I visited a catalogue supplier of teaching and survey instruments. It wants a small, battery-driven uncrewed catamaran surface vessel for universities, schools and small survey offices, which now hire a crewed boat to take a sonar across a lake or harbour. It expects to sell 800 a year.

What they need:

- 12.6 kg of instruments carried on top of two of its own batteries, 3 m/s flat out, and 6 hours of survey at 1 m/s.
- Power from the packs that the customers already own: 14.8 V, 18 Ah, 75 mm across, 145 mm long, 1.17 kg, 60 A. Drive power may reach 1,000 W in all. Each pack needs its own fuse.
- At most 19 kg ready to launch without instruments. Two people lift it loaded, by its middle.
- At most 1.35 m long and 1.05 m wide on the water. For an estate car it must shrink to 1.35 x 0.8 x 0.35 m, without tools and without unplugging anything.
- Full load in 0.35 m of water. It meets weed, sand, concrete slipways, sun and salt.
- Instruments fix with M6 hardware on a 25 mm pitch. Underwater sensors come with M10 x 1.5 cable fittings, and at least six must find a place. The radio's whip antenna has an N plug.
- Teachers want to work on the electronics at a bench, with the boat left outside.

Works cost should stay under 1,600 euro without packs, or the catalogue price frightens the schools off.

The maker is a plastics moulder with a small machine shop. The tools for its largest hollow mouldings can't hold metal inserts, and final assembly is two people with hand tools, so nothing should need hand lay-up or fitting.

**Design reasoning**

## What the brief loads

With 16.9 kg ready to launch and 12.6 kg of instruments, the boat weighs 29.5 kg, or 289 N. Two people lifting it by two cross members put about 150 N on each.

Afloat, each hull carries 14.8 kg. In the air it hangs from the frame instead, so the joint between hull and frame is loaded both ways.

## Getting 0.92 m into an estate car

| Choice | Taken | Rejected, and why |
|---|---|---|
| Shrinking | hulls fold under the frame | a fixed frame is 0.92 m wide against 0.8; an unbolted one needs tools and unplugging |
| Steering | two propellers at unequal thrust | rudders do little at standstill and add a linkage and a seal to each hull |
| Drive | flooded motor, propeller on its rotor | a dry motor needs a shaft seal, which sand wears |
| Hulls | rotational moulding | glass lay-up is hand work 1,600 times a year, which 1,600 euro a boat can't carry; welded sheet halves put a seam on the keel |
| Electronics | hung under the hatch lids | on the hull floor they can't go to the bench |

Two 25 mm square tubes, 598 mm apart, join the hulls. Their hinges lie 525 mm apart. The port hull folds 90 degrees, keel inward, and the starboard one 72 degrees beneath it. The package is about 1.2 x 0.71 x 0.28 m, of which the bend of the hose between the hulls takes the top 30 mm. The hulls' inner walls are flat, so that they fold close under the tubes. Their stiffening ribs stand up to 8 mm proud, and pass the tubes by 4 mm.

**Tube.** A lift at the middle sends 75 N to each hull, at most 370 mm out: 27.8 N m. Through the holes the section modulus is 915 mm3, so the stress is 30 MPa, and at most three times that, 90, at a hole's edge. 6063-T6 yields at about 170.

**Hinge.** A hanging hull of about 8 kg, 107 mm outside its hinge, pulls with 8.4 N m, or 4.2 N m at each of two brackets. Afloat the moment reverses, and the bracket's top plate rests on the tube. In the air, friction holds. A clamp rod 25 mm from the hinge squeezes two cheeks onto the tube, and at a friction of 0.2 it needs 4.2 / (2 x 0.2 x 0.025) = 420 N. A cam lever gives that without tools, and a thumb nut sets it. Wet sand may not leave that much friction, and a hull that slips folds onto the carriers' fingers and shins. Before release each bracket needs a positive lock in the open position, freed by hand.

## A hull that powder can fill

Each hull is 1195 mm long, 376 deep and 169 wide at the deck, and narrows to a fin 20 mm wide. The fin carries the motor and runs aft as a skeg, 7 mm below the propeller's tips, so the skeg touches ground first.

The wall is 4 mm. The fin therefore keeps 12 mm between its walls, or three walls, so that powder doesn't bridge there. A 6 mm wall would ask for a 30 mm fin and half as much plastic again.

The tool holds no inserts. The threads for brackets and fairings come in LDPE plugs that are spin-welded into drilled holes.

The midship section below 273 mm is about 0.0187 m2. Over a 1.07 m waterline, with a fullness of 0.74, that floats 14.8 kg.

## Thrust without a shaft seal

A 470 rpm/V motor gives 0.02 N m an ampere: 0.5 N m at 25 A, and 0.65 at 32 A, which is allowed for 10 s. The propeller is 112 mm across with a pitch of 75. At 3,000 rpm it would advance 3.75 m/s without slip, so 3 m/s leaves 20%. Then 0.5 N m x 314 rad/s = 157 W at the shaft, and at 55% efficiency the two drives push with 58 N continuously. No reducer is needed.

Static thrust is estimated at 60 N a drive. It bears on a plastic bush flange of 75 mm2, at 0.8 MPa. At 2,500 rpm its mean speed of 1.05 m/s makes that 0.84 MPa m/s, several times what acetal bears dry, so a bush rated for this under water must be chosen and its wear tried in sand. A 5 mm stainless shaft runs in two such bushes, lubricated by water. One drive alone turns the boat with 60 N x 0.294 m = 17.6 N m. The blades sweep back 38 degrees to shed weed.

## Hatches and what hangs in them

A 450 x 157 mm lid shuts on a ring screwed to the deck. Glue holds poorly on polyethylene, so the ring's twelve M4 screws pull on aluminium segments below the deck, over a foam gasket.

The lid's 5 mm sponge cord is pressed by 30%. About 1.06 m x 3 mm of rim x 84 kPa = 267 N, or 45 N for each of six latches.

A tray hangs on 45 mm standoffs under each lid, inside a cover. The starboard one has the computer, autopilot, radio and main switch, and each has a speed controller. The compasses lie at the opposite end from the drive currents. The main switch loses 8 W at 66 A, and its aluminium channel sheds 0.55 W/K, so it runs 15 K above the air in the cover, and 35 K at the packs' full 120 A. How hot that air gets in the sun is still to be measured.

A red stop button stands in the starboard lid. The twist switch has to be gripped and unscrewed, which is slow beside a turning propeller. The button's contact lies in series with it, so one slap cuts both drives, and the electronics with them. Seen from above, a 30 mm head would leave the folded whip 0.2 mm; this one is 27 mm across and leaves 1.6. Its port is bored out from 10 to 16 mm after moulding, so that both lids still come from one tool.

After 2 s without the radio link, or 6 m at full speed, the autopilot stops both motors if the boat is steered by radio. On a survey it brings the boat back to wait off the shore. When the stop button is released, it starts up with both motors off. These settings are still to be tried afloat.

## Power across the gap

One pack lies in each hull, behind its own 60 A fuse. A hose of 28 mm bore runs beside the rear tube with two 10 mm cables and one of 4 mm, which fill 28% of it, and 41% of the 23 mm barbs at its ends, not counting the packs' thin balance leads. It bends with the hulls, so nothing is unplugged.

## Pieces and processes

| Piece | Material | Process | What that asks |
|---|---|---|---|
| Hulls | LDPE | rotational moulding, routed | three walls between faces |
| Crossbars | 6063-T6 | sawn, drilled, anodised | one hole pattern on all sides |
| Brackets, lids, hatch bases, motor mounts, propellers, C-nuts | PBT-GF30 | injection moulding | draft, thin ribs, few slides |
| Latches | PA6 | injection moulding | a clip that can bend |
| Trays, covers | ABS | injection moulding | one tool each for both hulls |
| Stern fairings | ASA | injection moulding | a pair of tools |
| Cam levers | A380 | die casting | a drafted slot |
| Thumb nuts, motor bases, rotor caps | 6061-T6 | turning | round shapes |

Stators, magnets, packs, controllers, hose, antenna and screws are bought.

## Building and servicing it

Weld the plugs into the hulls, then fit stern fittings, hatch rings and motors. Build the frames and lids on the bench. Start the side screws in the hulls, set the hose between the two, lower the frames over the screws and add the deck screws. Last come harness, packs and lids.

In service six latches and a few plugs free a lid with its electronics. A motor's contacts pass the stern hole before they click into their plug, so a motor is changed without soldering.

## Check against the brief

| Target | Verdict |
|---|---|
| 12.6 kg of instruments | tube met, 30 MPa; floating trim to be tested |
| 3 m/s | to be tested: hull drag is unknown |
| 6 h at 1 m/s | to be tested: 533 Wh x 0.8 / (30 W drive + 25 W electronics, estimated) = 7.7 h; 6 h leave the instruments 16 W; one pack would give 3.9 |
| Drive power 1,000 W | met: at 3,500 rpm and 32 A, 0.65 N m x 366 rad/s + 32² x 0.15 ohm = 392 W a drive, 784 W in all |
| The customers' packs, each with a fuse | met: a pack passes the 406 x 113 mm hatch opening; 60 A |
| 19 kg | met: 16.9 kg |
| 1.35 x 1.05 m afloat | met: 1.20 x 0.92 m |
| 1.35 x 0.8 x 0.35 m folded, no tools, nothing unplugged | met for the bare boat: 1.2 x 0.71 x 0.28 m; open with instruments, whose M6 screws and cables must come off first: hand knobs are needed, and the buyer's answer on the cables |
| 0.35 m of water | to be tested: 273 mm estimated |
| Lifting by the middle | missed: the tube is strong enough, but it isn't safe until the hulls lock open; clamp grip, wet and sandy, to be tested |
| Weed, sand, slipways, sun, salt | to be tested, in that order, on propellers, bushes, skegs, plastics, and aluminium beside stainless steel |
| M6 on 25 mm pitch | met along each tube, with 8 mm holes; from tube to tube 598 mm is 2 short of 24 pitches and uses up their play, so it must become 600 |
| Six M10 fittings | met: seven free, since the stop button has taken an eighth |
| N plug | met: socket on the starboard lid |
| Electronics at the bench | met, except for the fuse boxes, which stay in the hulls; outdoors the open hatches need rain covers, which aren't in the model yet |
| No hand lay-up or fitting | no lay-up; fitting open: plugs and strap loops need a welding tool, and each motor's cable is spliced and potted by hand, which the maker has yet to accept |
| 1,600 euro | not costed, which must be done before release; rotational moulding, shared tools and direct drive serve it |

Still open with the buyer:

- Instruments must span both tubes. On the front one alone they could put the foredeck under. If some are too short, the boat needs a carrier plate.
- The flat LDPE walls creep if the boat lies afloat at full load for weeks. If it is to be moored so long, the 4 mm wall must grow, and the fin with it.

One thing I don't accept: hulls that can slip. No boat is sold until each bracket has its lock. A 5 mm pin through both cheeks, just under the tube and 30 mm from the hinge, would carry 4.2 / 0.03 = 140 N, but it leaves only 2 mm of cheek beyond its hole. Still to be worked out are a stronger cheek, the pin's way past the cam lever, and a catch that keeps it in until a hand frees it. The model doesn't have this lock.

design.py (build123d, millimetres) builds the pieces and their assembly, and ends with product, the parts list, where each made piece names the folder of its shop programs. Part 1 of 4:

FILE: design.py
import functools
import math

from build123d import *


# BlueBoat, an uncrewed catamaran. x runs forward from the skeg tips, y to port, z up from the keels.
PORT, STARBOARD = 1, -1
SIDES = (PORT, STARBOARD)
DRAFT = 1
FINE_DRAFT = 0.6

# Hull: its own y runs outboard from the flat inner wall
HULL_Y = 285
LENGTH, DEPTH, EDGE_R = 1195, 376, 6
WALL = 4
FIN = 5 * WALL
BEAM, BEAM_X, SHEER_R = 169, 599, 1350
BOW_R, KEEL_END = 540, 692
MIDSHIP = [(-60, FIN), (-15, FIN), (30, FIN), (70, FIN + 1), (110, 28.5), (145, 48), (172, 81), (196, 114), (229, 142), (270, 158), (320, 167), (376, 169), (440, 169)]  # z, breadth
STATIONS = [(-10, 0, 0), (90, 0, 0), (190, 0, 0), (290, 0, 0), (390, 0, 0), (490, 0, 0), (590, 0, 0), (690, 1, 0), (780, 6, 0), (870, 22, 0), (950, 50, 0), (1020, 88, 0),
            (1080, 136, 0), (1125, 183, 0), (1158, 225, 0), (1180, 257, 2), (1195, 281, 7), (1203, 295, 12)]  # x, rise of the section's foot, rounding of the nose
FIN_X = 144
SKEG = [(-2, 0, 7), (8, 37, 7), (FIN_X, 43, 42)]  # x, z, corner radius
TRANSOM = [(FIN_X, 180, 44), (65, 185, 10), (86, 268, 50), (122, 298, 50), (143, DEPTH, 7)]
RIBS = [(286, 160, 1120), (194, 180, 1040), (105, 200, 920)]  # z, from x, to x
RIB_H, RIB_R, RIB_BLEND = 8, 14, 8
KEEL_HOLES = [(245 + 200 * k, 30) for k in range(3)]
KEEL_HOLE_R, KEEL_MOUTH = 6, 4.5
MOUNT_BOLT_X, MOUNT_SEAT_Y = 174, 17
HOSE_X, HOSE_Z, HOSE_HOLE = 362, 342, 36.5
STERN_PORT_Z, GLAND_Y, ADAPTER_Y = 345, 26, 57
STERN_HOLES = [(GLAND_Y, 10.2), (ADAPTER_Y, 14.25)]
HULL_INSERT = (10, 13, 11)  # across flats, length, thread depth
FAIRING_INSERT = (7, 8, 6.5)
INSERT_NECK = 0.85  # of the size across flats: the plastic keys into this groove of every hexagon insert
HULL_PLUG, FAIRING_PLUG = (18, 16, 23), (12, 11, 12)  # diameter, length, countersunk head

# Stern fairing
FAIRING = [(160, 162, 0), (41, 172, 12), (92, 371, 6), (160, 374, 0)]
FAIRING_WALL, FAIRING_EDGE_R, FAIRING_GAP = 2.2, 4.5, 0.8
FAIRING_SCREW_Y, FAIRING_SCREW_Z = 28, (212, 254)
FAIRING_SEAT = 3

# Frame: a bracket's own origin is its pivot, and its y runs outboard
BAR_X = (303, 901)
BAR, BAR_WALL, BAR_R, BAR_Z = 25, 2, 2, 368.5
BAR_HOLE, BAR_PITCH, BAR_HOLES, BAR_TAIL = 8, 25, 22, 9
BAR_PLAY = 0.25  # between the cheeks
PIVOT_Y = BAR_PITCH * (BAR_HOLES - 1) / 2
CLAMP_Y = PIVOT_Y - BAR_PITCH
BRACKET_W, BRACKET_H, BRACKET_SKIN, BRACKET_RIB = 43, 14, 3, 2.4
BRACKET_NOSE, BRACKET_TAIL, CHEEK_R = -39.8, 149.5, 38.5
BRACKET_WALL_Y, BRACKET_DECK = HULL_Y - PIVOT_Y, DEPTH - BAR_Z
BRACKET_TOP = BRACKET_DECK + BRACKET_H
TAIL_SLOPE, TAIL_DROP = 14, 3
BACK_PLATE = 4
DECK_SCREWS, DECK_SCREW_SINK, SIDE_SCREW_Z = (40.5, 138.5), 3, -23.5
BRACKET_INSERTS = [(x, y) for x in (-12.5, 12.5) for y in (64.5, 114.5)]
PAYLOAD_INSERT = (9, 10, 8.5)  # across flats, length, thread depth
TRUSS_PITCH, TRUSS_DEPTH, CHEEK_POCKET = 23, 4, 5.5
FOLD = 90
M6_CLEAR, M4_CLEAR, M3_CLEAR = 6.6, 4.5, 3.4
WASHER_T = 1.6
CAM_R, CAM_THROW, CAM_PAST, CAM_PRELOAD, CAM_OPEN = 9, 1.2, 6, 0.11, 100
LEVER_W, BARREL_D, CAM_WASHER_T, THUMB_NUT_T, ROD_L = 20, 10, 5, 9, 70
SADDLE_R, SADDLE_DEPTH = 12, 1.5
LEVER_BLADE = [(0.5, -5.5, 8.5, 18), (1, -16, 7, 16), (3, -28, 5.8, 16.5), (5.5, -41, 4.8, 19.5), (5.5, -53, 4.2, 22), (3.5, -62, 3.8, 21), (1.3, -68, 3.4, 15.5), (-0.5, -72, 2.6, 6)]  # x, y, thickness, width
CAM_X = BRACKET_W / 2 + CAM_WASHER_T + CAM_R + CAM_THROW * math.cos(math.radians(CAM_PAST)) - CAM_PRELOAD

# Drive: the motor's own z runs aft from the front face of its base
MOTOR_X, MOTOR_Y, MOTOR_Z = 134, 9, 104
MOTOR_D, BASE_L, TUBE_D, TUBE_END = 40, 22.5, 12, 46
SHAFT_D, SHAFT_START, SHAFT_L = 5, 1.5, 58
BUSH_D, BUSH_L, BUSH_FLANGE, BUSH_PRESS, BUSH_PLAY = 7, 5, 11, 0.06, 0.07  # the play is what is left once the bush is pressed in
COLLAR_D, COLLAR_L, COLLAR_POCKET_D, COLLAR_POCKET = 13, 6, 16, 9
END_PLAY = 0.1
STATOR_D, ROTOR_D, ROTOR_BORE, CAP_SPIGOT_D, CAP_SPIGOT, CAP_END = 28, 35, 29, 32, 3, 56
CAP_Z = TUBE_END + 1
MOTOR_SCREWS = [(14.5 * math.cos(math.radians(a)), 14.5 * math.sin(math.radians(a))) for a in (0, 120, 240)]  # outboard, up
MOTOR_CABLE_Z, MOTOR_CABLE_D, LEAD_R = 6, 6.3, 13.5
LEAD_D, ENTRY_D, WELL_D, WELL_DEPTH = 3.6, 8.5, 9, 18  # the cable's entry, and the well in which its cores turn aft
CHAMBER_W, CHAMBER_DEPTH = 9.5, 10  # a ring just forward of the stator, in which the three splices lie one after the other
BOOT_L, BOOT_TIP_D = 20, 7.3  # the potting carries on up the jacket
FILL_D, FILL_Z = 2, 18
PROP_D, PROP_PITCH, HUB_START, HUB_TIP, HUB_WALL = 112, 75, 23.5, 88, 2.1
PROP_SCREW_R, PROP_SEAT, PROP_VENT = 9.5, 3, 4
BLADE_Z, BLADE_SKEW, BLADE_RAKE, BLADE_ROOT_R, BLADE_EDGE = 37, 38, 6, 18.7, 0.9
BLADE = [(0, 21.5, 1.2), (8, 28.5, 2.6), (16, 35.5, 3.6), (24, 42, 4.2), (32, 47.5, 4.2), (40, 52, 3.9), (48, 55, 3.2), (56, PROP_D / 2, 2.2), (64, 52, 1.1)]  # angle at the root, outer radius, thickness
PROP_TURN = -84
MOUNT_DISC, TONGUE_W = 3.5, 24
FIN_WASHER_D, FIN_WASHER_SEAT, FIN_WASHER_TOP = 21, 19.5, 24
# The mount bolt is turned 0.6 of a turn past snug on whatever fin it finds. Its disc springs then clamp the fin with 540 N, and follow it as it cools and creeps
DISC_D, DISC_BORE, DISC_T, DISC_FREE, DISC_SQUEEZE, DISCS, SHIM_T = 12.5, 6.2, 0.7, 1, 0.2, 3, 0.5
DISC_FITTED = DISC_FREE - DISC_SQUEEZE
MOUNT_HEAD_Y = FIN_WASHER_SEAT + SHIM_T + DISCS * DISC_FITTED
MOUNT_NUT_Y, SLEEVE_D, SLEEVE_L = 1, 8, 17  # the sleeve ends 1.5 short of the shim: it lines up mount and washer, and stops an overtightened bolt

# Hatch: its own origin is the middle of the lid at deck level, and its y runs outboard
HATCH_X, HATCH_Y = 602, 78
LID_L, LID_END_R, LID_INNER, LID_OUTER, LID_CORNER_R = 450, 81, -73, 84, 45
BASE_FLOOR, BASE_TOP, LID_GAP, LID_TOP, LID_T, RIM_T = 5, 13, 0.5, 26, 3, 2.5
OPENING, BACKING_INSET, BACKING_T, SCREW_INSET = 22, 9, 4, 16  # insets from the lid's edge
GASKET_T, GASKET_SHUT, GASKET_INSET, STOP_D, PEG_D = 3, 2, 6, 7.2, 4.2  # the base squeezes its foam gasket by a third, and then stands on a stop round each screw
PEG_SLOT, BASE_HOLE = 6, 4.8  # the base's length varies with its shrinkage, so its end pegs lie in slots and its screw holes are ISO 273 coarse
BASE_SCREW_X, BASE_SCREW_SWING, BACKING_SCREW_X, COUNTERSINK = (36, 130), 24, (60, 106), 6.8
SQUEEZE = 0.1  # sealing washers give way by so much on each face
SEAL_CORD, SEAL_GAP, SEAL_INSET, GROOVE_ROOF, TONGUE_T = 5, 3.5, 5, 22, 3  # the latches press the lid's sponge ring onto the base's tongue, by 30% and with 45 N each
TONGUE_TOP = GROOVE_ROOF - SEAL_GAP
LID_BOSS_Z, LID_RIB_Z, LID_LIFT = 12, 18, 160
LID_INSERTS = [(sx * x, sy * y) for x, y in ((60, 40), (199, 22.5)) for sx in (1, -1) for sy in (1, -1)]
BIG_PORT_X, SMALL_PORT = 181, 20.5
SMALL_PORTS = [(SMALL_PORT, 0), (0, SMALL_PORT), (-SMALL_PORT, 0), (0, -SMALL_PORT)]
PORT_SEAL, PORT_SEAL_DEPTH, STUD_L = 1.5, 1.15, 17
LATCH_X, LATCH_W, LATCH_CHEEK, LATCH_STRAP_W, LATCH_OPEN = 164, 22, 3.5, 12, 45
LATCH_PIVOT, LATCH_PIN_D, LATCH_PIN_RIDGE, LATCH_PIN_PLAY = (5, 6), 3, 0.09, 0.24
CLIP_ROOT, CLIP_LIFT, BARB_DEPTH = (10.5, 19), 6, 1.2
HOOK_R, HOOK_LAND, HOOK_NOSE = 20.5, -4, -7.5  # the hook's flat nose draws the lid down; its land is an arc about the pin, so that the seal can't push it open
HOOK_Z = LATCH_PIVOT[1] + math.sqrt(HOOK_R ** 2 - (LATCH_PIVOT[0] - HOOK_LAND) ** 2)
C_NUT_T = 12  # tightened by hand

# Electronics under the lids
STANDOFF_L, POST_L, TRAY_T, TRAY_INSET, TRAY_BOSS_H = 45, 50, 2.5, 36, 5
TRAY_TOP = LID_BOSS_Z - STANDOFF_L
TRAY_BOTTOM = TRAY_TOP - TRAY_T
TRAY_MID = (LID_INNER + LID_OUTER) / 2
COVER_INSET, COVER_BOTTOM, COVER_WALL, COVER_DRAFT, SCALLOP_X = 23, -91, 2, 6, 80
COVER_WINDOW_AT, COVER_WINDOW = (141, 3), (58, 60, 12)
STANDOFFS = [(120, -28), (120, 35), (-150, -27), (-150, 32), (32, -28), (-32, 39)]
TRAY_WINDOWS = [(0, -18), (0, 28)]
PCB_T, HAT_GAP = 1.6, 11
# Both compasses lie at one end of the tray, and all drive current at the other
COMPUTER_AT, ROUTER_AT, RECEIVER_AT = (-100, 4), (90, 4), (-162, 2)
POWER_AT, FUSES_AT, ESC_AT = (76, 2), (-58, TRAY_MID), (158, 0)
POWER_SIZE, FUSES_SIZE, BOARD_MARGIN = (116, 68), (80, 62), 4
FUSE_INLET, FUSE_OUTLETS = (-30, -10), [(10.4 * (k - 2.5), 24) for k in range(6)]
COMPUTER_HOLES = [(x, y) for x in (-29, 29) for y in (-24.5, 24.5)]  # Raspberry Pi pattern, 58 x 49
ROUTER_HOLES = [(x, y) for x in (-42, 42) for y in (-20, 20)]
RECEIVER_HOLES = [(-11, -11), (11, 11)]
ESC_HOLES = [(0, -30), (0, 30)]
TAP_FUSE_AT, TAP_FUSE_HOLES = (105, TRAY_MID), [(0, -30), (0, 30)]  # on the port tray

# Power switch: the board lies on a gap pad in an aluminium channel, which sheds its heat and carries the main plug. Places are the board's own
# It loses 8 W at 66 A and 19 W at 120 A, and with 0.55 W/K stands 15 and 35 K over the air in the cover
SINK_STANDOFF, SINK_T, SINK_BEND_R, SINK_FLANGE, PAD_T, PAD_GAP = 8, 2.5, 2.5, 36, 3.2, 3
SINK_Z = TRAY_BOTTOM - SINK_STANDOFF
POWER_Z = SINK_Z - SINK_T - PAD_GAP
TERMINAL_W, TERMINAL_H, TERMINAL_THREAD, TERMINAL_HOLE = 10, 8, 7.5, 5.3
PIN_D, PIN_L, PIN_HOLE, PIN_PITCH = 1.2, 3, 1.45, 2.54
TERMINAL_PINS = [(PIN_PITCH * (i - 1.5), PIN_PITCH * (k - 1.5)) for i in range(4) for k in range(4)]
MIDI_L, MIDI_W, MIDI_TAB, MIDI_PITCH, MIDI_BODY = 41, 12, 0.8, 30, (16, 8)  # bolt-down fuse, ISO 8820-5 type SF30
MAIN_LUG, DRIVE_LUG = (12, 2, 24, 7.5, 11), (9.5, 1.7, 18, 5.5, 8)  # palm's width and thickness, reach from the hole, barrel's diameter and length
RETURN_AT, FUSE_ROW = (-21, -13.5), 13.5
DRIVE_FUSES = {name: (RETURN_AT[0], RETURN_AT[1] + k * FUSE_ROW) for name, k in (("port", 1), ("starboard", -1))}
TERMINALS = {"plus": (17, 15), "minus": (-2, 27.5), "return": RETURN_AT,
             **{f"{name} {end}": (x + k * MIDI_PITCH / 2, y) for end, k in (("out", -1), ("in", 1)) for name, (x, y) in DRIVE_FUSES.items()}}
POWER_SOCKETS = {"switch": (14, 29), "fuses": (22, -24), "sense": (38, 29), "5 V": (49, 19)}
BLADE_FUSES = {"converter": (13, -10), "fuses": (9.5, -24)}
PLUG_TAB_Y, PLUG_TAB_L, PLUG_SCREWS, POLE_PITCH = 15, 65, (48, 60), 14

# Antenna and lid fittings, from the top of the lid
KNUCKLE_Z, WHIP_L, WHIP_D, WHIP_TIP_D, ANTENNA_FOLD = 49, 255, 12.5, 10, 97
GUARD_H, GUARD_W, GUARD_T, GUARD_AFT = 70, 26, 3.5, -11
CLIP_D, CLIP_T, CLIP_H, CLIP_SLOT = 18, 11, 34, 13
CLIP_FLOOR, CLIP_LIP_Z, CLIP_THROAT, CLIP_CORNER_R, PRONG_BEND = 18.26, 26.9, 10, 2, 2.5  # the whip, 10.5 across here, snaps past the lips
LIGHT_AF, LIGHT_H, LENS_H, SWITCH_H = 18, 15, 19, 19
STOP_THREAD, STOP_DEPTH, STOP_HEAD = 16, 26, 27  # the head clears the folded whip

# Cross hose and batteries
HOSE_D, HOSE_BORE, HOSE_MID_Z, STRAP_W, STRAP_T = 35, 28, 372, 25, 1.5
HOSE_MID_X = BAR_X[0] + BAR / 2 + HOSE_D / 2 + 0.2
BARB_FLANGE_D, BARB_FLANGE_T, BARB_L, BARB_THREAD, BARB_STUD, BARB_BORE = 49, 4.2, 22, 36, 17, 23
BARB_NUT_AF, BARB_NUT_GAP, BARB_NUT_WALL = 48, 16, 2.3  # it turns 5.2 clear of the deck, and still clears one that is 6.2 thick with an R3 corner
PACK_D, PACK_L, PACK_Z = 75, 145, 200  # the pack lies in the V of the hull
PACK_X = HATCH_X - PACK_L / 2
STRIP_W, STRIP_T, STRIP_TOP, STRIP_TAIL, BILGE = 130, 2.5, 264, 50, 35

# Harness, on the port hull
CABLE_BEND, MAIN_BEND = 3.6, 3.1  # diameters
MAIN_PLUG, XT90, XT60, MOTOR_PLUG, SIGNAL_PLUG = (48, 28, 13), (42, 21, 11), (24, 16, 8), (41, 24, 8), (18, 8, 6)
CONTACT_D, CONTACT_L = 4.8, 17  # crimped on the motor's cores: they pass the transom's hole, and then click into the plug's housings
SPLITTER, STRAP_LOOP, LOOP_Z = (56, 26, 96), (56, 8, 40), 242  # the splitter is strapped to a loop that is welded to the flat between two ribs
PACK_Y = WALL + STRIP_T + PACK_D / 2
SPLITTER_Y = WALL + STRAP_LOOP[1] + SPLITTER[1] / 2
PACK_PLUG_AT, SPLITTER_AT, LINK_PLUG_AT = (490, SPLITTER_Y, PACK_Z), (432, SPLITTER_Y, 236), (HOSE_X, 56, 272)
SPARE_SOCKETS = [(740, 20 + 22 * k, 187) for k in range(3)]
# The plugs that free a lid stand in a window of its cover and come out with it; the hull's leads have 400 mm to spare. From the middle of the hatch
PLUG_TAB_X = POWER_AT[0] + POWER_SIZE[0] / 2 + SINK_BEND_R
MAIN_PLUG_AT, FEED_PLUG_AT, MOTOR_PLUG_AT, THROTTLE_PLUG_AT = (PLUG_TAB_X - MAIN_PLUG[2] / 2, POWER_AT[1] + PLUG_TAB_Y, -110), (148, -11, -115), (157, 15, -112), (164, -8, -112)

LOW = (Align.CENTER, Align.CENTER, Align.MIN)
HIGH = (Align.CENTER, Align.CENTER, Align.MAX)


def tan(degrees):
    return math.tan(math.radians(degrees))


def polar(r, degrees):
    return r * math.cos(math.radians(degrees)), r * math.sin(math.radians(degrees))


def rounded_polygon(corners):
    """A sketch through (x, y, corner radius)."""
    with BuildSketch() as shape:
        with BuildLine():
            Polyline(*[c[:2] for c in corners], close=True)
        make_face()
        for x, y, r in corners:
            if r:
                fillet(shape.vertices().sort_by_distance((x, y))[0], r)
    return shape.sketch


def turned(profile):
    """A solid of revolution about z through (radius, z)."""
    with BuildPart() as part:
        with BuildSketch(Plane.XZ):
            with BuildLine():
                Polyline(*profile, close=True)
            make_face()
        revolve(axis=Axis.Z)
    return part.part


def pin(d, z0, z1, draft=DRAFT):
    """A boss or a core pin, d across at z0, that narrows toward z1."""
    return turned([(0, z0), (d / 2, z0), (d / 2 - abs(z1 - z0) * tan(draft), z1), (0, z1)])


def drafted(sketch, z0, z1, draft=DRAFT):
    """A sketch at z0, drawn toward z1 with draft."""
    with BuildPart() as part:
        with BuildSketch(Plane.XY.offset(z0)):
            add(sketch)
        extrude(amount=z1 - z0, taper=draft)
    return part.part


def ring(bore, outside, z0, z1):
    return turned([(bore / 2, z0), (outside / 2, z0), (outside / 2, z1), (bore / 2, z1)])


def hexagon(af, z0, z1):
    with BuildPart() as part:
        with BuildSketch(Plane.XY.offset(z0)):
            RegularPolygon(af / 2, 6, major_radius=False)
        extrude(amount=z1 - z0)
    return part.part


def mirrored(piece):
    with BuildPart() as part:
        add(piece)
        mirror(about=Plane.XZ, mode=Mode.REPLACE)
    return part.part


# ---------------------------------------------------------------- hull

def station(x, foot, nose):
    """The midship section, scaled to the breadth of the deck and the height of the forefoot at x."""
    deck = BEAM - SHEER_R + math.sqrt(SHEER_R ** 2 - (x - BEAM_X) ** 2) - nose
    points = [(x, FIN + (deck - FIN) * (y - FIN) / (BEAM - FIN), foot + z * (DEPTH - foot) / DEPTH) for z, y in MIDSHIP]
    return Edge.make_spline(points, parameters=list(range(len(points))))


@functools.cache
def flank(inset):
    """All that lies inboard of the S-curved outer wall, or of a surface so far inside it."""
    curves = [station(*row) for row in STATIONS]
    count = 2 * len(MIDSHIP) - 1
    grid = [[Vector(c.geom_adaptor().Value(k / 2)) for k in range(count)] for c in curves]
    sections = []
    for i, row in enumerate(grid):
        points = []
        for k, p in enumerate(row):
            along = grid[min(i + 1, len(grid) - 1)][k] - grid[max(i - 1, 0)][k]
            normal = Vector(curves[i].geom_adaptor().DN(k / 2, 1)).cross(along).normalized()
            across = Vector(0, normal.Y, normal.Z)
            points.append(p - across * (inset / across.length ** 2))
        low, high = points[0], points[-1]
        back = Wire.make_polygon([high, (high.X, -20, high.Z), (low.X, -20, low.Z), low], close=False)
        sections.append(Wire([Edge.make_spline(points, parameters=list(range(count))), *back.edges()]))
    return Solid.make_loft(sections)


def hull_outline(inset):
    stem = BOW_R - math.sqrt(BOW_R ** 2 - (LENGTH - KEEL_END) ** 2)
    corners = [*SKEG, *TRANSOM, (LENGTH, DEPTH, 7), (LENGTH, stem, 40)]
    with BuildSketch() as side:
        with BuildLine():
            Polyline((KEEL_END, 0), *[c[:2] for c in corners])
            RadiusArc((KEEL_END, 0), (LENGTH, stem), -BOW_R)
        make_face()
        for x, z, r in corners:
            fillet(side.vertices().sort_by_distance((x, z))[0], r)
        if inset:
            offset(amount=-inset)
    return side.sketch


def hull_rib(z, x0, x1, inset):
    """A round section swept along a long arc, so that it sinks into the wall at both ends."""
    middle, sweep_r = (x0 + x1) / 2, ((x1 - x0) / 2) ** 2 / (2 * RIB_H)
    axis, turn = Axis((middle, sweep_r - RIB_H, 0), (0, 0, 1)), math.degrees((x1 - x0 + 20) / sweep_r)
    a, b, c = [(middle, RIB_R - RIB_H - y, z + up) for y, up in (polar(RIB_R - inset, angle) for angle in (-88, 0, 88))]
    crown = Face(Wire([Edge.make_three_point_arc(a, b, c), Edge.make_line(c, a)]))
    return Solid.revolve(crown.rotate(axis, -turn / 2), turn, axis) & Solid.make_box(LENGTH, 30, DEPTH, Plane((0, inset - 29, 0)))


def fin_hole(waist_end, inset):
    """A hole with coned mouths, where the two walls of the fin run into each other."""
    r, shift = KEEL_HOLE_R + inset, inset * tan(22.5)
    return turned([(0, -2), (r + KEEL_MOUTH + 2 + shift, -2), (r, KEEL_MOUTH + shift), (r, waist_end - shift), (r + 12, waist_end - shift + 12), (0, waist_end - shift + 12)])


def transom_x(z, k):
    (x0, z0, _), (x1, z1, _) = TRANSOM[k:k + 2]
    return x0 + (x1 - x0) * (z - z0) / (z1 - z0)


def stern_port(y):
    """On the upper transom, with z pointing out of the hull."""
    (x0, z0, _), (x1, z1, _) = TRANSOM[3:5]
    return Plane((transom_x(STERN_PORT_Z, 3), y, STERN_PORT_Z), x_dir=(0, 1, 0), z_dir=(z0 - z1, 0, x1 - x0)).location


DECK_INSERT_PLACES = [Pos(x, y - BRACKET_WALL_Y, DEPTH) for x in BAR_X for y in DECK_SCREWS]
SIDE_INSERT_PLACES = [Pos(x, 0, BAR_Z + SIDE_SCREW_Z) * Rot(90, 0, 0) for x in BAR_X]
FAIRING_INSERT_PLACES = [Pos(transom_x(z, 1) - 1, FAIRING_SCREW_Y, z) * Rot(0, -90, 0) for z in FAIRING_SCREW_Z]


def insert_room(size, proud=2):
    """The room of a hexagon insert with its groove."""
    af, length, _ = size
    with BuildPart() as room:
        add(hexagon(af, proud, -length))
        add(ring(INSERT_NECK * af, 2 * af, -0.65 * length, -0.4 * length), mode=Mode.SUBTRACT)
    return room.part


def weld_plug(size, insert):
    """Drawn as welded: the 0.3 by which it is larger than its hole has melted."""
    d, length, head = size
    with BuildPart() as plug:
        add(turned([(0, -length), (d / 2 - 1, -length), (d / 2, 1 - length), (d / 2, 0), (0, 0)]))
        if head > d:
            Cone(d / 2, head / 2, (head - d) / 2, align=HIGH)
        add(insert_room(insert), mode=Mode.SUBTRACT)
    return plug.part


@functools.cache
def hull_body(inset):
    """The hull as the mould shapes it; with an inset, the room inside its wall."""
    with BuildPart() as body:
        with BuildSketch(Plane.XZ.offset(-inset)):
            add(hull_outline(inset))
        extrude(amount=-2 * BEAM)
        add(flank(inset), mode=Mode.INTERSECT)
        walls = body.faces().sort_by(SortBy.AREA)[-2:]
        fillet(walls[0].edges() + walls[1].edges(), EDGE_R - inset)
        add([hull_rib(*row, inset) for row in RIBS])
        inner_wall = body.faces().filter_by(Plane.XZ).sort_by(SortBy.AREA)[-1]
        fillet([e for w in inner_wall.inner_wires() for e in w.edges()], RIB_BLEND + inset)
        holes = [Pos(x, 0, z) * Rot(-90, 0, 0) * fin_hole(FIN - KEEL_MOUTH, inset) for x, z in KEEL_HOLES]
        holes.append(Pos(MOUNT_BOLT_X, 0, MOTOR_Z) * Rot(-90, 0, 0) * fin_hole(MOUNT_SEAT_Y, inset))
        add(holes, mode=Mode.SUBTRACT)
    return body.part


def along_sides(xs):
    """Places on the line of screws, on both sides and in both halves of the hatch."""
    return [(sx * x, y) for sx in (1, -1) for x in xs for y in (LID_INNER + SCREW_INSET, LID_OUTER - SHEER_R + math.sqrt((SHEER_R - SCREW_INSET) ** 2 - x * x))]


def hatch_screws():
    """Twelve places round the hatch, three to each backing segment."""
    reach, swing = polar(LID_END_R - SCREW_INSET, BASE_SCREW_SWING)
    return along_sides(BASE_SCREW_X) + [(sx * (LID_L / 2 - LID_END_R + reach), sy * swing) for sx in (1, -1) for sy in (1, -1)]


BACKING_SCREWS = along_sides(BACKING_SCREW_X)  # two hold each segment until the base goes on, and lie under the gasket
MIDDLE_PEG = (0, LID_INNER + SCREW_INSET)  # in a round hole: it sets the base along the deck
END_PEGS = [(sx * (LID_L / 2 - SCREW_INSET), 0) for sx in (1, -1)]  # in slots: they set it across
BASE_PEGS = [MIDDLE_PEG, *END_PEGS]


def peg_slot():
    with BuildSketch() as slot:
        SlotOverall(PEG_SLOT, M4_CLEAR)
    return slot.sketch


@functools.cache
def make_port_hull():
    with BuildPart() as hull:
        add(hull_body(0))
        add(hull_body(WALL), mode=Mode.SUBTRACT)
        with BuildSketch(Plane((HATCH_X, HATCH_Y, DEPTH + 1))):
            add(hatch_outline(OPENING))
            with Locations(*hatch_screws(), MIDDLE_PEG):
                Circle(M4_CLEAR / 2)
            with Locations(*END_PEGS):
                add(peg_slot())
        extrude(amount=-WALL - 3, mode=Mode.SUBTRACT)
        with Locations(*[(HATCH_X + x, HATCH_Y + y, DEPTH) for x, y in BACKING_SCREWS]):
            CounterSinkHole(M3_CLEAR / 2, COUNTERSINK / 2, WALL + 2, 90)
        with Locations(*DECK_INSERT_PLACES, *SIDE_INSERT_PLACES):
            CounterSinkHole(HULL_PLUG[0] / 2, HULL_PLUG[2] / 2, WALL + 2, 90)
        with Locations(*FAIRING_INSERT_PLACES):
            Cylinder(FAIRING_PLUG[0] / 2, 4 * WALL + 2, mode=Mode.SUBTRACT)
        with Locations(Pos(HOSE_X, 0, HOSE_Z) * Rot(90, 0, 0)):
            Cylinder(HOSE_HOLE / 2, 3 * WALL, mode=Mode.SUBTRACT)
        for y, d in STERN_HOLES:
            with Locations(stern_port(y)):
                Cylinder(d / 2, 3 * WALL, mode=Mode.SUBTRACT)
    return hull.part


def make_starboard_hull():
    return mirrored(make_port_hull())


def transom_block(gap):
    """All that lies forward of the transom, and a gap behind it."""
    x, z, _ = TRANSOM[-1]
    with BuildPart() as block:
        with BuildSketch(Plane.XZ.offset(40)):
            add(rounded_polygon([(FIN_X, 100, 0), *TRANSOM[:-1], (transom_x(z + 60, 3), z + 60, 0), (260, z + 60, 0), (260, 100, 0)]))
            offset(amount=gap, kind=Kind.INTERSECTION)
        extrude(amount=-200)
    return block.part


@functools.cache
def fairing_body(inset):
    """The hull's lines carried on aft to the raked end of the fairing."""
    with BuildPart() as body:
        with BuildSketch(Plane.XZ.offset(10)):
            add(rounded_polygon([(x + 12 * bool(inset) * (not r), z, r) for x, z, r in FAIRING]))
            if inset:
                offset(amount=-inset, kind=Kind.INTERSECTION)
        extrude(amount=-150)
        add(flank(inset), mode=Mode.INTERSECT)
        split(bisect_by=Plane((FIN_X, inset, 0), z_dir=(tan(FINE_DRAFT), 1, 0)))
        front = body.faces().sort_by(Axis.X)[-1]
        sides = [body.faces().sort_by(Axis.Y)[0], body.faces().filter_by(GeomType.BSPLINE).sort_by(SortBy.AREA)[-1]]
        fillet([e for f in sides for e in f.edges() if e.center().X < front.center().X - 1], FAIRING_EDGE_R - inset)
    return body.part


def cable_notch():
    """Where the motor cable comes up into the fairing."""
    return drafted(rounded_polygon([(112, 7, 4), (150, 5, 0), (150, 19, 0), (112, 17, 4)]), 150, 174, 0)


@functools.cache
def make_port_fairing():
    with BuildPart() as room:
        add(fairing_body(FAIRING_WALL))
        add([place * pin(12.4, 40, 0, DRAFT) for place in FAIRING_INSERT_PLACES], mode=Mode.SUBTRACT)
    with BuildPart() as fairing:
        add(fairing_body(0))
        add(transom_block(FAIRING_GAP), mode=Mode.SUBTRACT)
        add(room.part, mode=Mode.SUBTRACT)
        add([place * pin(9.4, 40, FAIRING_SEAT) for place in FAIRING_INSERT_PLACES], mode=Mode.SUBTRACT)
        with Locations(*FAIRING_INSERT_PLACES):
            Cylinder(M4_CLEAR / 2, 10, mode=Mode.SUBTRACT)
        add(cable_notch(), mode=Mode.SUBTRACT)
    return fairing.part


def make_starboard_fairing():
    return mirrored(make_port_fairing())


# ---------------------------------------------------------------- frame

BAR_HALF = PIVOT_Y + BAR_TAIL


def make_crossbar():
    with BuildPart() as bar:
        with BuildSketch(Plane.YZ):
            RectangleRounded(BAR, BAR, BAR_R)
            Rectangle(BAR - 2 * BAR_WALL, BAR - 2 * BAR_WALL, mode=Mode.SUBTRACT)
        extrude(amount=BAR_HALF, both=True)
        for plane in (Plane.XY, Plane.XZ):
            with BuildSketch(plane):
                with GridLocations(BAR_PITCH, 0, BAR_HOLES, 1):
                    Circle(BAR_HOLE / 2)
            extrude(amount=BAR, both=True, mode=Mode.SUBTRACT)
    return bar.part


def clamp_slot(width):
    with BuildSketch() as slot:
        with BuildLine(mode=Mode.PRIVATE) as path:
            CenterArc((0, 0), BAR_PITCH, 180, FOLD)
        SlotArc(path.edge(), width)
    return slot.sketch


def tail_slope(below=0):
    """All that lies above the sloping end of the top plate, or so far below it, as seen from the side."""
    y, z = BRACKET_TAIL - TAIL_SLOPE, BRACKET_TOP - below
    return rounded_polygon([(y, z, 0), (y + 2 * TAIL_SLOPE, z - 2 * TAIL_DROP, 0), (y + 2 * TAIL_SLOPE, BRACKET_TOP + 1, 0), (y, BRACKET_TOP + 1, 0)])


def over_tail(below=0):
    with BuildPart() as wedge:
        with BuildSketch(Plane.YZ):
            add(tail_slope(below))
        extrude(amount=BRACKET_W, both=True)
    return wedge.part


def bracket_pockets():
    """The truss along the top plate and the pockets between the cheek's ribs, as seen from the side."""
    low, high = BRACKET_DECK + 2, BRACKET_TOP - 2
    with BuildSketch() as truss:
        for k in range(15):
            y = BRACKET_NOSE + 14 + k * TRUSS_PITCH / 2
            base, tip = (low, high - 0.8) if k % 2 else (high, low + 0.8)
            add(rounded_polygon([(y - 9.5, base, 0.7), (y + 9.5, base, 0.7), (y, tip, 0.7)][::1 if k % 2 else -1]))
        add(rounded_polygon([(BRACKET_NOSE + 2.6, low, 0.7), (BRACKET_NOSE + 11.9, low, 0.7), (BRACKET_NOSE + 2.6, high - 0.9, 0.7)]))
        add(tail_slope(2), mode=Mode.SUBTRACT)
    with BuildSketch() as cheek:
        edge, top = BRACKET_WALL_Y - 3, BRACKET_DECK - 0.5
        with Locations((edge, top)):
            Rectangle(edge + CHEEK_R - BRACKET_RIB, top + CHEEK_R - BRACKET_RIB, align=Align.MAX)
        with Locations((-CHEEK_R, -CHEEK_R)):
            Rectangle(CHEEK_R, CHEEK_R, align=Align.MIN, mode=Mode.SUBTRACT)
        with BuildSketch(mode=Mode.PRIVATE) as quadrant:
            Circle(CHEEK_R - BRACKET_RIB)
            Rectangle(CHEEK_R, CHEEK_R, align=Align.MAX, mode=Mode.INTERSECT)
        add(quadrant.sketch_local)
        add(clamp_slot(M6_CLEAR + 2 * BRACKET_RIB), mode=Mode.SUBTRACT)
        Circle(7.2, mode=Mode.SUBTRACT)
        for angle in (0, 180, 225, 270, 315):
            Rectangle(60, BRACKET_RIB, rotation=angle, align=(Align.MIN, Align.CENTER), mode=Mode.SUBTRACT)
    return truss.sketch, Sketch([f for f in cheek.faces() if f.area > 25])


def bar_gap():
    """The gap between the cheeks, which closes in on the bar's top."""
    depth = CHEEK_R + 1 + BAR / 2
    with BuildPart() as gap:
        with BuildSketch(Plane.XY.offset(-CHEEK_R - 1)):
            with Locations((0, BRACKET_WALL_Y - BACK_PLATE + 16 * tan(FINE_DRAFT))):
                Rectangle(BAR + BAR_PLAY + 2 * depth * tan(FINE_DRAFT), 80, align=(Align.CENTER, Align.MAX))
        extrude(amount=depth, taper=FINE_DRAFT)
    return gap.part


def cheek_slit():
    """Lets the cheeks close on the bar."""
    with BuildPart() as slit:
        with BuildSketch(Plane.XY.offset(BRACKET_TOP)):
            with Locations((0, -25)):
                SlotOverall(46, 5.4, rotation=90)
        extrude(amount=-10, taper=DRAFT)
    return slit.part


BRACKET_INSERT_PLACES = [Pos(x, y, BRACKET_TOP) * Rot(0, 0, 30) for x, y in BRACKET_INSERTS]
LID_INSERT_PLACES = [Pos(x, y, LID_TOP) for x, y in LID_INSERTS]

@functools.cache
def make_bracket(inserts=True):
    half, under = BRACKET_W / 2, BRACKET_TOP - BRACKET_SKIN
    lean = half * tan(FINE_DRAFT)
    truss, pockets = bracket_pockets()
    with BuildSketch() as hollow:  # under the top plate, between its ribs and bosses
        for y0, y1 in ((BRACKET_WALL_Y + 0.1, 63.3), (65.7, 88.3), (90.7, 113.3), (115.7, 146.2)):
            with Locations((0, (y0 + y1) / 2)):
                RectangleRounded(BRACKET_W - 2 * (TRUSS_DEPTH + 1.8), y1 - y0, 1.5)
        with Locations(*BRACKET_INSERTS):
            Circle(7, mode=Mode.SUBTRACT)
        with Locations(*[(0, y) for y in DECK_SCREWS]):
            Circle(6, mode=Mode.SUBTRACT)
    with BuildPart() as bracket:
        with BuildSketch(Plane.YZ):  # cheeks
            with BuildLine():
                Polyline((0, -CHEEK_R), (BRACKET_WALL_Y, -CHEEK_R), (BRACKET_WALL_Y, BRACKET_DECK + 1), (-CHEEK_R, BRACKET_DECK + 1), (-CHEEK_R, 0))
                RadiusArc((-CHEEK_R, 0), (0, -CHEEK_R), -CHEEK_R)
            make_face()
        extrude(amount=half, both=True, taper=FINE_DRAFT)
        with BuildSketch(Plane.XY.offset(BRACKET_DECK)):  # top plate
            add(rounded_polygon([(-half, BRACKET_NOSE + lean, 0), (0, BRACKET_NOSE, 0), (half, BRACKET_NOSE + lean, 0), (half, BRACKET_TAIL - 1, 10), (0, BRACKET_TAIL, 40), (-half, BRACKET_TAIL - 1, 10)]))
        extrude(amount=BRACKET_H)
        for sx in (1, -1):
            face = Plane.YZ.offset(sx * half)
            with BuildSketch(face):
                add(truss)
            extrude(amount=-sx * TRUSS_DEPTH, taper=DRAFT, mode=Mode.SUBTRACT)
            with BuildSketch(face):
                add(pockets)
            extrude(amount=-sx * CHEEK_POCKET, taper=DRAFT, mode=Mode.SUBTRACT)
            with BuildSketch(face):
                add(clamp_slot(M6_CLEAR))
                Circle(M6_CLEAR / 2 - 0.1)
            extrude(amount=-sx * 10, taper=FINE_DRAFT, mode=Mode.SUBTRACT)
        with Locations(*[(x, y, BRACKET_DECK) for x, y in BRACKET_INSERTS]):
            Cylinder(7, BRACKET_H, align=LOW)
        add(bar_gap(), mode=Mode.SUBTRACT)
        with BuildSketch(Plane.XY.offset(BAR / 2 - 0.5)):  # room for the tail of the bar as it swings
            for y0, y1 in ((-36, -19), (-16, 18)):
                with Locations((0, (y0 + y1) / 2)):
                    RectangleRounded(BAR + BAR_PLAY - 0.04, y1 - y0, 1)
        extrude(amount=under - BAR / 2 + 0.5, taper=FINE_DRAFT, mode=Mode.SUBTRACT)
        add(cheek_slit(), mode=Mode.SUBTRACT)
        with BuildSketch(Plane.XZ.offset(-BRACKET_WALL_Y - 1)):  # slot that slides over the side screw
            add(rounded_polygon([(-3.7, -CHEEK_R - 1, 0), (3.7, -CHEEK_R - 1, 0), (3.3, SIDE_SCREW_Z + 3.4, 3.2), (-3.3, SIDE_SCREW_Z + 3.4, 3.2)]))
        extrude(amount=8, mode=Mode.SUBTRACT)
        add(drafted(hollow.sketch, BRACKET_DECK, under) - over_tail(BRACKET_SKIN), mode=Mode.SUBTRACT)
        for y in DECK_SCREWS:
            add(Pos(0, y) * pin(18.6, under + 0.5, under - 2.5))
            add(Pos(0, y) * pin(14.4, BRACKET_TOP, BRACKET_TOP - DECK_SCREW_SINK), mode=Mode.SUBTRACT)
            add(Pos(0, y) * pin(M6_CLEAR + 0.3, BRACKET_TOP, BRACKET_DECK, FINE_DRAFT), mode=Mode.SUBTRACT)
        add(over_tail(), mode=Mode.SUBTRACT)
        if inserts:
            add([place * insert_room(PAYLOAD_INSERT) for place in BRACKET_INSERT_PLACES], mode=Mode.SUBTRACT)
    return bracket.part


def make_frame_bush():
    with BuildPart() as bush:
        r, top = BAR_HOLE / 2 - 0.06, BAR - 0.2
        add(turned([(3.2, 0), (r - 0.12, 0), (r, 0.5), (r, top - 0.5), (r - 0.12, top), (3.2, top), (3.08, top / 2)]))
    return bush.part


def lever_slot():
    """Room for the rod, from shut to open. Its two ends are the lever's stops."""
    dx, dy = polar(1, 180 - CAM_OPEN)
    corner = (3 / dy - 3 * dx / dy, -3)
    with BuildPart() as slot:
        with BuildSketch():
            with BuildLine():
                Polyline((-14, -3), corner, (corner[0] + 18 * dx, -3 + 18 * dy), (-14, -3 + 18 * dy), close=True)
            make_face()
        extrude(amount=6, both=True)
        with BuildSketch(Plane.YZ):
            Polygon((-4, -3.15), (16, -3.85), (16, 3.85), (-4, 3.15), align=None)
        extrude(amount=20, both=True, mode=Mode.INTERSECT)
    return slot.part


@functools.cache
def make_cam_lever(bore=BARREL_D):
    with BuildPart() as lever:
        for x, y, thick, wide in LEVER_BLADE:
            with BuildSketch(Plane.XZ.offset(-y)):
                with Locations((x, 0)):
                    Ellipse(thick / 2, wide / 2)
        loft()
        with BuildSketch():  # eccentric, which passes its highest point just before the lever is shut
            with Locations(polar(CAM_THROW, 180 - CAM_PAST)):
                Circle(CAM_R)
        extrude(amount=LEVER_W / 2, both=True, taper=1.5)
        add(lever_slot(), mode=Mode.SUBTRACT)
        if bore:
            Cylinder(bore / 2, 2 * LEVER_W, mode=Mode.SUBTRACT)
    return lever.part


BARREL_PROFILE = [(0, 10), (4.5, 10), (BARREL_D / 2 - 0.03, 9.5), (BARREL_D / 2 - 0.03, -9.5), (4.5, -10), (0, -10)]
THUMB_NUT_PROFILE = [(0, THUMB_NUT_T), (8.2, THUMB_NUT_T), (9, THUMB_NUT_T - 0.8), (9, 0.5), (8.5, 0), (0, 0)]


def make_cam_barrel():
    with BuildPart() as barrel:
        add(turned(BARREL_PROFILE))
        Cylinder(3, 2 * BARREL_D, rotation=(0, 90, 0), mode=Mode.SUBTRACT)  # M6
    return barrel.part


def make_cam_washer():
    """Its saddle spreads the cam's pressure."""
    top = CAM_WASHER_T + SADDLE_DEPTH
    with BuildSketch() as pockets:  # beside the web that carries the cam
        Circle(7.3)
        Circle(4.9, mode=Mode.SUBTRACT)
        Rectangle(20, 3.4, mode=Mode.SUBTRACT)
    with BuildPart() as washer:
        add(pin(18, 0, top, 2))
        add(pin(M6_CLEAR, top, 0), mode=Mode.SUBTRACT)
        add(drafted(pockets.sketch, 0, 3.2, 2), mode=Mode.SUBTRACT)
        with Locations((0, 0, CAM_WASHER_T + SADDLE_R)):
            Cylinder(SADDLE_R, LEVER_W, rotation=(0, 90, 0), mode=Mode.SUBTRACT)
    return washer.part


def make_thumb_nut():
    with BuildPart() as nut:
        add(turned(THUMB_NUT_PROFILE))
        Cylinder(3, 3 * THUMB_NUT_T, mode=Mode.SUBTRACT)  # M6
    return nut.part


# ---------------------------------------------------------------- drive

BASE_PROFILE = [(0, TUBE_END), (TUBE_D / 2 - 0.4, TUBE_END), (TUBE_D / 2, TUBE_END - 0.4), (TUBE_D / 2, BASE_L), (MOTOR_D / 2 - 0.5, BASE_L), (MOTOR_D / 2, BASE_L - 0.5), (MOTOR_D / 2, 0.5), (MOTOR_D / 2 - 0.5, 0), (0, 0)]
CAP_PROFILE = [(0, CAP_Z), (CAP_SPIGOT_D / 2 - 0.4, CAP_Z), (CAP_SPIGOT_D / 2, CAP_Z + 0.4), (CAP_SPIGOT_D / 2, CAP_Z + CAP_SPIGOT), (ROTOR_D / 2, CAP_Z + CAP_SPIGOT), (ROTOR_D / 2, CAP_END - 0.6), (ROTOR_D / 2 - 0.6, CAP_END), (0, CAP_END)]
COLLAR_PROFILE = [(0, COLLAR_L), (COLLAR_D / 2 - 0.3, COLLAR_L), (COLLAR_D / 2, COLLAR_L - 0.3), (COLLAR_D / 2, 0.3), (COLLAR_D / 2 - 0.3, 0), (0, 0)]
SHAFT_PROFILE = [(0, SHAFT_L), (SHAFT_D / 2 - 0.4, SHAFT_L), (SHAFT_D / 2, SHAFT_L - 0.4), (SHAFT_D / 2, 0.4), (SHAFT_D / 2 - 0.4, 0), (0, 0)]
COLLAR_Z = COLLAR_POCKET - 1 - END_PLAY - COLLAR_L
NECK_D, NECK_W, KNURL_L = 4.4, 3.15, 11
NECK_END = COLLAR_Z + (COLLAR_L + NECK_W) / 2 - SHAFT_START
MOTOR_TAP_DEPTH = 9
BASE_HOLES = [(up, side * out) for side in SIDES for out, up in MOTOR_SCREWS]  # for either hull


def drilled(d, depth):
    """A blind hole along -z that ends in the drill's point."""
    return turned([(0, 1), (d / 2, 1), (d / 2, -depth), (0, -depth - d / 2 / tan(59))])


def resin_room():
    """Chamber, well and cable entry of the motor's base."""
    with BuildPart() as room:
        add(ring(2 * LEAD_R - CHAMBER_W, 2 * LEAD_R + CHAMBER_W, BASE_L - CHAMBER_DEPTH, BASE_L))
        add(Pos(LEAD_R, 0, BASE_L - CHAMBER_DEPTH) * drilled(WELL_D, WELL_DEPTH - CHAMBER_DEPTH))
        add(Pos(MOTOR_D / 2, 0, MOTOR_CABLE_Z) * Rot(0, 90, 0) * drilled(ENTRY_D, MOTOR_D / 2 - LEAD_R))
    return room.part


def make_motor_base():
    """Its own x points up. The inside is."""
    with BuildPart() as base:
        add(turned(BASE_PROFILE))
        Cylinder(BUSH_D / 2, TUBE_END, align=LOW, mode=Mode.SUBTRACT)
        Cylinder(COLLAR_POCKET_D / 2, COLLAR_POCKET, align=LOW, mode=Mode.SUBTRACT)
        add([Pos(x, y) * Rot(180, 0, 0) * drilled(3, MOTOR_TAP_DEPTH) for x, y in BASE_HOLES], mode=Mode.SUBTRACT)  # M3
        add(resin_room(), mode=Mode.SUBTRACT)
        with Locations(*[Pos(0, side * LEAD_R, FILL_Z) * Rot(-90 * side, 0, 0) for side in SIDES]):  # the resin is injected here
            Cylinder(FILL_D / 2, MOTOR_D, align=LOW, mode=Mode.SUBTRACT)
        with Locations(Pos(0, 0, COLLAR_Z + COLLAR_L / 2) * Rot(0, -90, 0)):  # for the collar's key, and to flush the bushes
            Cylinder(2, MOTOR_D, align=LOW, mode=Mode.SUBTRACT)
    return base.part


def make_potting():
    """Soft polyurethane, which bonds to 28 mm of the polyurethane jacket and ends in a boot. It is keyed behind the entry, and the stator is pushed home before it sets."""
    with BuildPart() as resin:
        add(resin_room())
        with Locations(Pos(MOTOR_D / 2, 0, MOTOR_CABLE_Z) * Rot(0, 90, 0)):
            add(turned([(0, 1), (ENTRY_D / 2, 1), (BOOT_TIP_D / 2, BOOT_L), (0, BOOT_L)]))
        with Locations((LEAD_R, 0, BASE_L)):
            Cylinder(LEAD_D / 2, BASE_L - MOTOR_CABLE_Z, align=HIGH, mode=Mode.SUBTRACT)
        with Locations(Pos(LEAD_R - LEAD_D / 2 - 0.2, 0, MOTOR_CABLE_Z) * Rot(0, 90, 0)):
            Cylinder(MOTOR_CABLE_D / 2, 2 * BOOT_L, align=LOW, mode=Mode.SUBTRACT)
    return resin.part


def make_rotor_cap():
    with BuildPart() as cap:
        add(turned(CAP_PROFILE))
        Cylinder(SHAFT_D / 2 - 0.015, 2 * CAP_END, align=LOW, mode=Mode.SUBTRACT)
        with PolarLocations(PROP_SCREW_R, 2):
            Cylinder(1.5, 2 * CAP_END, align=LOW, mode=Mode.SUBTRACT)  # M3
        with PolarLocations(PROP_SCREW_R, 2, start_angle=90):
            Cylinder(2.5, 2 * CAP_END, align=LOW, mode=Mode.SUBTRACT)  # vents
    return cap.part


def make_motor_shaft():
    """Knurled where the rotor cap is pressed on; the collar's screw seats in its neck."""
    with BuildPart() as shaft:
        add(turned(SHAFT_PROFILE))
        add(ring(NECK_D, 2 * SHAFT_D, NECK_END - NECK_W, NECK_END), mode=Mode.SUBTRACT)
    return shaft.part


def make_shaft_collar():
    with BuildPart() as collar:
        add(turned(COLLAR_PROFILE))
        Cylinder(SHAFT_D / 2 + 0.015, COLLAR_L, align=LOW, mode=Mode.SUBTRACT)
        with Locations(Pos(0, 0, COLLAR_L / 2) * Rot(0, -90, 0)):
            Cylinder(1.5, COLLAR_D, align=LOW, mode=Mode.SUBTRACT)  # M3
    return collar.part


def make_stator():
    with BuildPart() as stator:
        add(turned([(TUBE_D / 2 + 0.03, BASE_L), (STATOR_D / 2, BASE_L), (STATOR_D / 2, TUBE_END - 1.5), (STATOR_D / 2 - 1, TUBE_END - 0.5), (TUBE_D / 2 + 0.03, TUBE_END - 0.5)]))
    return stator.part


def make_magnet_ring():
    with BuildPart() as ring:
        seat, top = CAP_SPIGOT_D / 2 + 0.03, CAP_Z + CAP_SPIGOT
        add(turned([(ROTOR_BORE / 2, BASE_L + 1), (ROTOR_D / 2, BASE_L + 1), (ROTOR_D / 2, top), (seat, top), (seat, CAP_Z - 0.5), (ROTOR_BORE / 2, CAP_Z - 0.5)]))
    return ring.part


def make_motor_bush():
    """As sold: pressing it in closes its bore by the whole interference."""
    with BuildPart() as bush:
        bore, seat = (SHAFT_D + BUSH_PLAY + BUSH_PRESS) / 2, (BUSH_D + BUSH_PRESS) / 2
        add(turned([(bore, 1), (BUSH_FLANGE / 2, 1), (BUSH_FLANGE / 2, 0), (seat, 0), (seat, 1 - BUSH_L), (bore, 1 - BUSH_L)]))
    return bush.part


def blade_line(angle, outer_r):
    """Five points on the blade's helicoid, along a line that sweeps back from the root."""
    root, way = Vector(*polar(BLADE_ROOT_R, angle)), Vector(*polar(1, angle + BLADE_SKEW))
    along, aside = polar(BLADE_ROOT_R, BLADE_SKEW)
    reach = math.sqrt(outer_r ** 2 - aside ** 2) - along
    points = [root + way * (reach * k / 4) for k in range(5)]
    return [Vector(p.X, p.Y, BLADE_Z + PROP_PITCH * math.degrees(math.atan2(p.Y, p.X)) / 360 + (p.length - BLADE_ROOT_R) * tan(BLADE_RAKE)) for p in points]


def blade():
    sections = []
    for angle, outer_r, thick in BLADE:
        line = blade_line(angle, outer_r)
        halves = [Vector(0, 0, (BLADE_EDGE + (thick - BLADE_EDGE) * share) / 2) for share in (1, 0.85, 0.65, 0.38, 0)]
        face, back = [p + h for p, h in zip(line, halves)], [p - h for p, h in zip(line, halves)]
        sections.append(Wire([Edge.make_spline(face), Edge.make_line(face[-1], back[-1]), Edge.make_spline(back[::-1]), Edge.make_line(back[0], face[0])]))
    return Solid.make_loft(sections)


def hub_body(inset):
    r = MOTOR_D / 2 + 0.2 - inset
    shoulder = (r - (CAP_END + 1 - HUB_START) * tan(0.7), CAP_END + 1)
    with BuildPart() as hub:
        with BuildSketch(Plane.XZ):
            with BuildLine():
                Polyline((0, HUB_TIP - inset), (0, HUB_START), (r, HUB_START), shoulder)
                Spline(shoulder, (14.5 - 0.85 * inset, 75 - 0.5 * inset), (0, HUB_TIP - inset), tangents=[(-tan(3), 1), (-1, 0)])
            make_face()
        revolve(axis=Axis.Z)
    return hub.part


@functools.cache
def make_right_propeller():
    with BuildPart() as room:  # takes the rotor
        add(hub_body(HUB_WALL))
        add([Pos(x, 0) * pin(10, HUB_TIP, CAP_END, FINE_DRAFT) for x in (PROP_SCREW_R, -PROP_SCREW_R)], mode=Mode.SUBTRACT)
    with BuildPart() as propeller:
        add(hub_body(0))
        with PolarLocations(0, 2):
            add(blade())
        add(room.part, mode=Mode.SUBTRACT)
        for x in (PROP_SCREW_R, -PROP_SCREW_R):
            add(Pos(x, 0) * pin(6.5, HUB_TIP, CAP_END + PROP_SEAT, FINE_DRAFT), mode=Mode.SUBTRACT)
            with Locations((x, 0, CAP_END)):
                Cylinder(M3_CLEAR / 2, PROP_SEAT, align=LOW, mode=Mode.SUBTRACT)
        with PolarLocations(PROP_SCREW_R, 2, start_angle=90):  # vents, which let the motor's cooling water through
            add(pin(PROP_VENT, HUB_TIP, CAP_END), mode=Mode.SUBTRACT)
    return propeller.part


def make_left_propeller():
    return mirrored(make_right_propeller())


def head_reliefs():
    """Room for two of the motor screws' heads to pass the tongue."""
    return [Pos(MOUNT_DISC + 7, -MOTOR_Y, sz * TONGUE_W / 2) * Box(14, 2.6, 5.2, mode=Mode.PRIVATE) for sz in (1, -1)]


@functools.cache
def make_motor_mount():
    """Its own origin is on the motor's axis, at the motor's face; y runs outboard."""
    bolt_x, fin_x, wall_y = MOUNT_BOLT_X - MOTOR_X, FIN_X - MOTOR_X, -MOTOR_Y
    nut_y = MOUNT_NUT_Y - MOTOR_Y
    inward = Plane((0, wall_y, 0), x_dir=(1, 0, 0), z_dir=(0, -1, 0))
    near, far = [(y, abs(y - wall_y) * tan(FINE_DRAFT)) for y in (-21, 21)]
    with BuildSketch() as tongue:
        add(rounded_polygon([(0, -TONGUE_W / 2, 0), (bolt_x + 10.6, -10.3, 10.5), (bolt_x + 10.6, 10.3, 10.5), (0, TONGUE_W / 2, 0)]))
    with BuildSketch() as flutes:  # cored from the channel side
        add(rounded_polygon([(MOUNT_DISC + 0.2, -7, 1), (11, -7, 0), (12, -8.6, 1), (35.6, -7.7, 1), (31.3, 0, 0), (35.6, 7.7, 1), (12, 8.6, 1), (11, 7, 0), (MOUNT_DISC + 0.2, 7, 1)]))
        Rectangle(80, 2.4, mode=Mode.SUBTRACT)
    with BuildPart() as mount:
        for z in (-17.2, -4.6, 4.6, 17.2):  # ribs that stop it from turning, at the fin's trailing edge
            with BuildSketch(Plane.YZ.offset(1)):
                Polygon((near[0], z - 1.05), (wall_y, z - 1.3), (far[0], z - 0.95), (far[0], z + 0.95), (wall_y, z + 1.3), (near[0], z + 1.05), align=None)
            extrude(amount=fin_x)
        for face_x, mode in ((fin_x - 0.05, Mode.INTERSECT), (MOUNT_DISC, Mode.ADD)):  # their tips, and the disc
            with BuildSketch(Plane.XY):
                Polygon((0, near[0]), (face_x - near[1], near[0]), (face_x, wall_y), (face_x - far[1], far[0]), (0, far[0]), align=None)
            extrude(amount=21, both=True, mode=mode)
        Cylinder(MOTOR_D / 2, 3 * fin_x, rotation=(0, 90, 0), mode=Mode.INTERSECT)
        with BuildSketch(inward):
            add(tongue.sketch)
            with Locations((1, 0)):
                Rectangle(10, 30, align=(Align.MAX, Align.CENTER), mode=Mode.SUBTRACT)
        extrude(amount=7.5, taper=6)
        add(head_reliefs(), mode=Mode.SUBTRACT)
        with BuildSketch(inward.offset(12)):
            add(flutes.sketch)
        extrude(amount=-9.2, taper=FINE_DRAFT, mode=Mode.SUBTRACT)
        with Locations(Pos(bolt_x, wall_y, 0) * Rot(-90, 0, 0)):  # cone that seats in the mouth of the fin's hole
            add(turned([(0, -1), (KEEL_HOLE_R + KEEL_MOUTH - 0.2, -1), (KEEL_HOLE_R + KEEL_MOUTH - 0.2, 0.2), (KEEL_HOLE_R + 0.5, KEEL_MOUTH - 0.5), (0, KEEL_MOUTH - 0.5)]))
            Cylinder(SLEEVE_D / 2 + 0.05, 30, mode=Mode.SUBTRACT)
        with BuildSketch(inward.offset(7.5)):
            with Locations((bolt_x, 0)):
                RegularPolygon(5.15, 6, major_radius=False)
        extrude(amount=wall_y - nut_y - 7.5, taper=FINE_DRAFT, mode=Mode.SUBTRACT)
        for y, z in MOTOR_SCREWS:
            with Locations(Pos(MOUNT_DISC - 0.3, y, z) * Rot(0, 90, 0)):
                Cylinder(M3_CLEAR / 2, 10, mode=Mode.SUBTRACT)
    return mount.part


def make_fin_washer():
    with BuildPart() as washer:
        r, y = KEEL_HOLE_R - 0.6, MOUNT_SEAT_Y
        flare = y + FIN_WASHER_D / 2 - KEEL_HOLE_R
        add(turned([(SLEEVE_D / 2 + 0.15, y - 2.5), (r - 0.1, y - 2.5), (r, y - 0.6), (FIN_WASHER_D / 2, flare), (FIN_WASHER_D / 2 - 0.03, flare + 1.3), (FIN_WASHER_D / 2 - 1.2, FIN_WASHER_TOP), (DISC_D / 2 + 0.25, FIN_WASHER_TOP), (DISC_D / 2 + 0.15, FIN_WASHER_SEAT), (SLEEVE_D / 2 + 0.05, FIN_WASHER_SEAT)]))
    return washer.part


def make_disc_spring():
    """As fitted, about its middle plane."""
    r, bore, half, land = DISC_D / 2, DISC_BORE / 2, DISC_FITTED / 2, 0.4
    return turned([(r, -half), (r, DISC_T - half), (bore + land, half), (bore, half), (bore, half - DISC_T), (r - land, -half)])


# ---------------------------------------------------------------- hatch

@functools.cache
def hatch_outline(inset):
    """Straight on the inner side, following the deck's edge on the outer side, with round ends."""
    reach = LID_L / 2 - LID_END_R
    with BuildSketch() as plan:
        SlotCenterToCenter(2 * reach, 2 * (LID_END_R - inset))
        Rectangle(2 * reach, 200)
        with Locations((0, LID_OUTER - SHEER_R)):
            Circle(SHEER_R - inset, mode=Mode.INTERSECT)
        with Locations((0, LID_INNER + inset)):
            Rectangle(2 * LID_L, 100, align=(Align.CENTER, Align.MAX), mode=Mode.SUBTRACT)
        fillet([v for v in plan.vertices() if abs(v.Y) > 20 and abs(v.X) > reach], LID_CORNER_R - inset)
    return plan.sketch


def hatch_block(inset, z0, z1, draft=DRAFT):
    """The hatch's outline at z0, drawn toward z1 with draft."""
    with BuildPart() as block:
        for further, z in ((0, z0), (abs(z1 - z0) * tan(draft), z1)):
            with BuildSketch(Plane.XY.offset(z)):
                add(hatch_outline(inset + further))
        loft(ruled=True)
    return block.part


def latch_places():
    """On the lid's edge at deck level, with y pointing away from the lid."""
    swing = math.degrees(math.asin(LATCH_X / SHEER_R))
    outer = [Pos(0, LID_OUTER - SHEER_R) * Rot(0, 0, k * swing) * Pos(0, SHEER_R) for k in (-1, 0, 1)]
    return outer + [Pos(k * LATCH_X, LID_INNER) * Rot(0, 0, 180) for k in (-1, 0, 1)]


LUG_X, LUG_REACH = LATCH_W / 2 - LATCH_CHEEK - 0.4, LATCH_PIVOT[0] + 4


def between_lug_faces(side_view):
    """A sketch across the lid's edge, as wide as the two lugs."""
    with BuildPart() as pair:
        with BuildSketch(Plane.YZ):
            add(side_view)
        extrude(amount=LATCH_W, both=True)
        with BuildSketch(Plane.XZ):
            for sx in (1, -1):
                add(rounded_polygon([(sx * LUG_X, 0, 0), (sx * (LUG_X - 0.18), BASE_TOP, 0), (sx * (LUG_X - 3.67), BASE_TOP, 0), (sx * (LUG_X - 3.85), 0, 0)][::sx]))
        extrude(amount=12, both=True, mode=Mode.INTERSECT)
    return pair.part
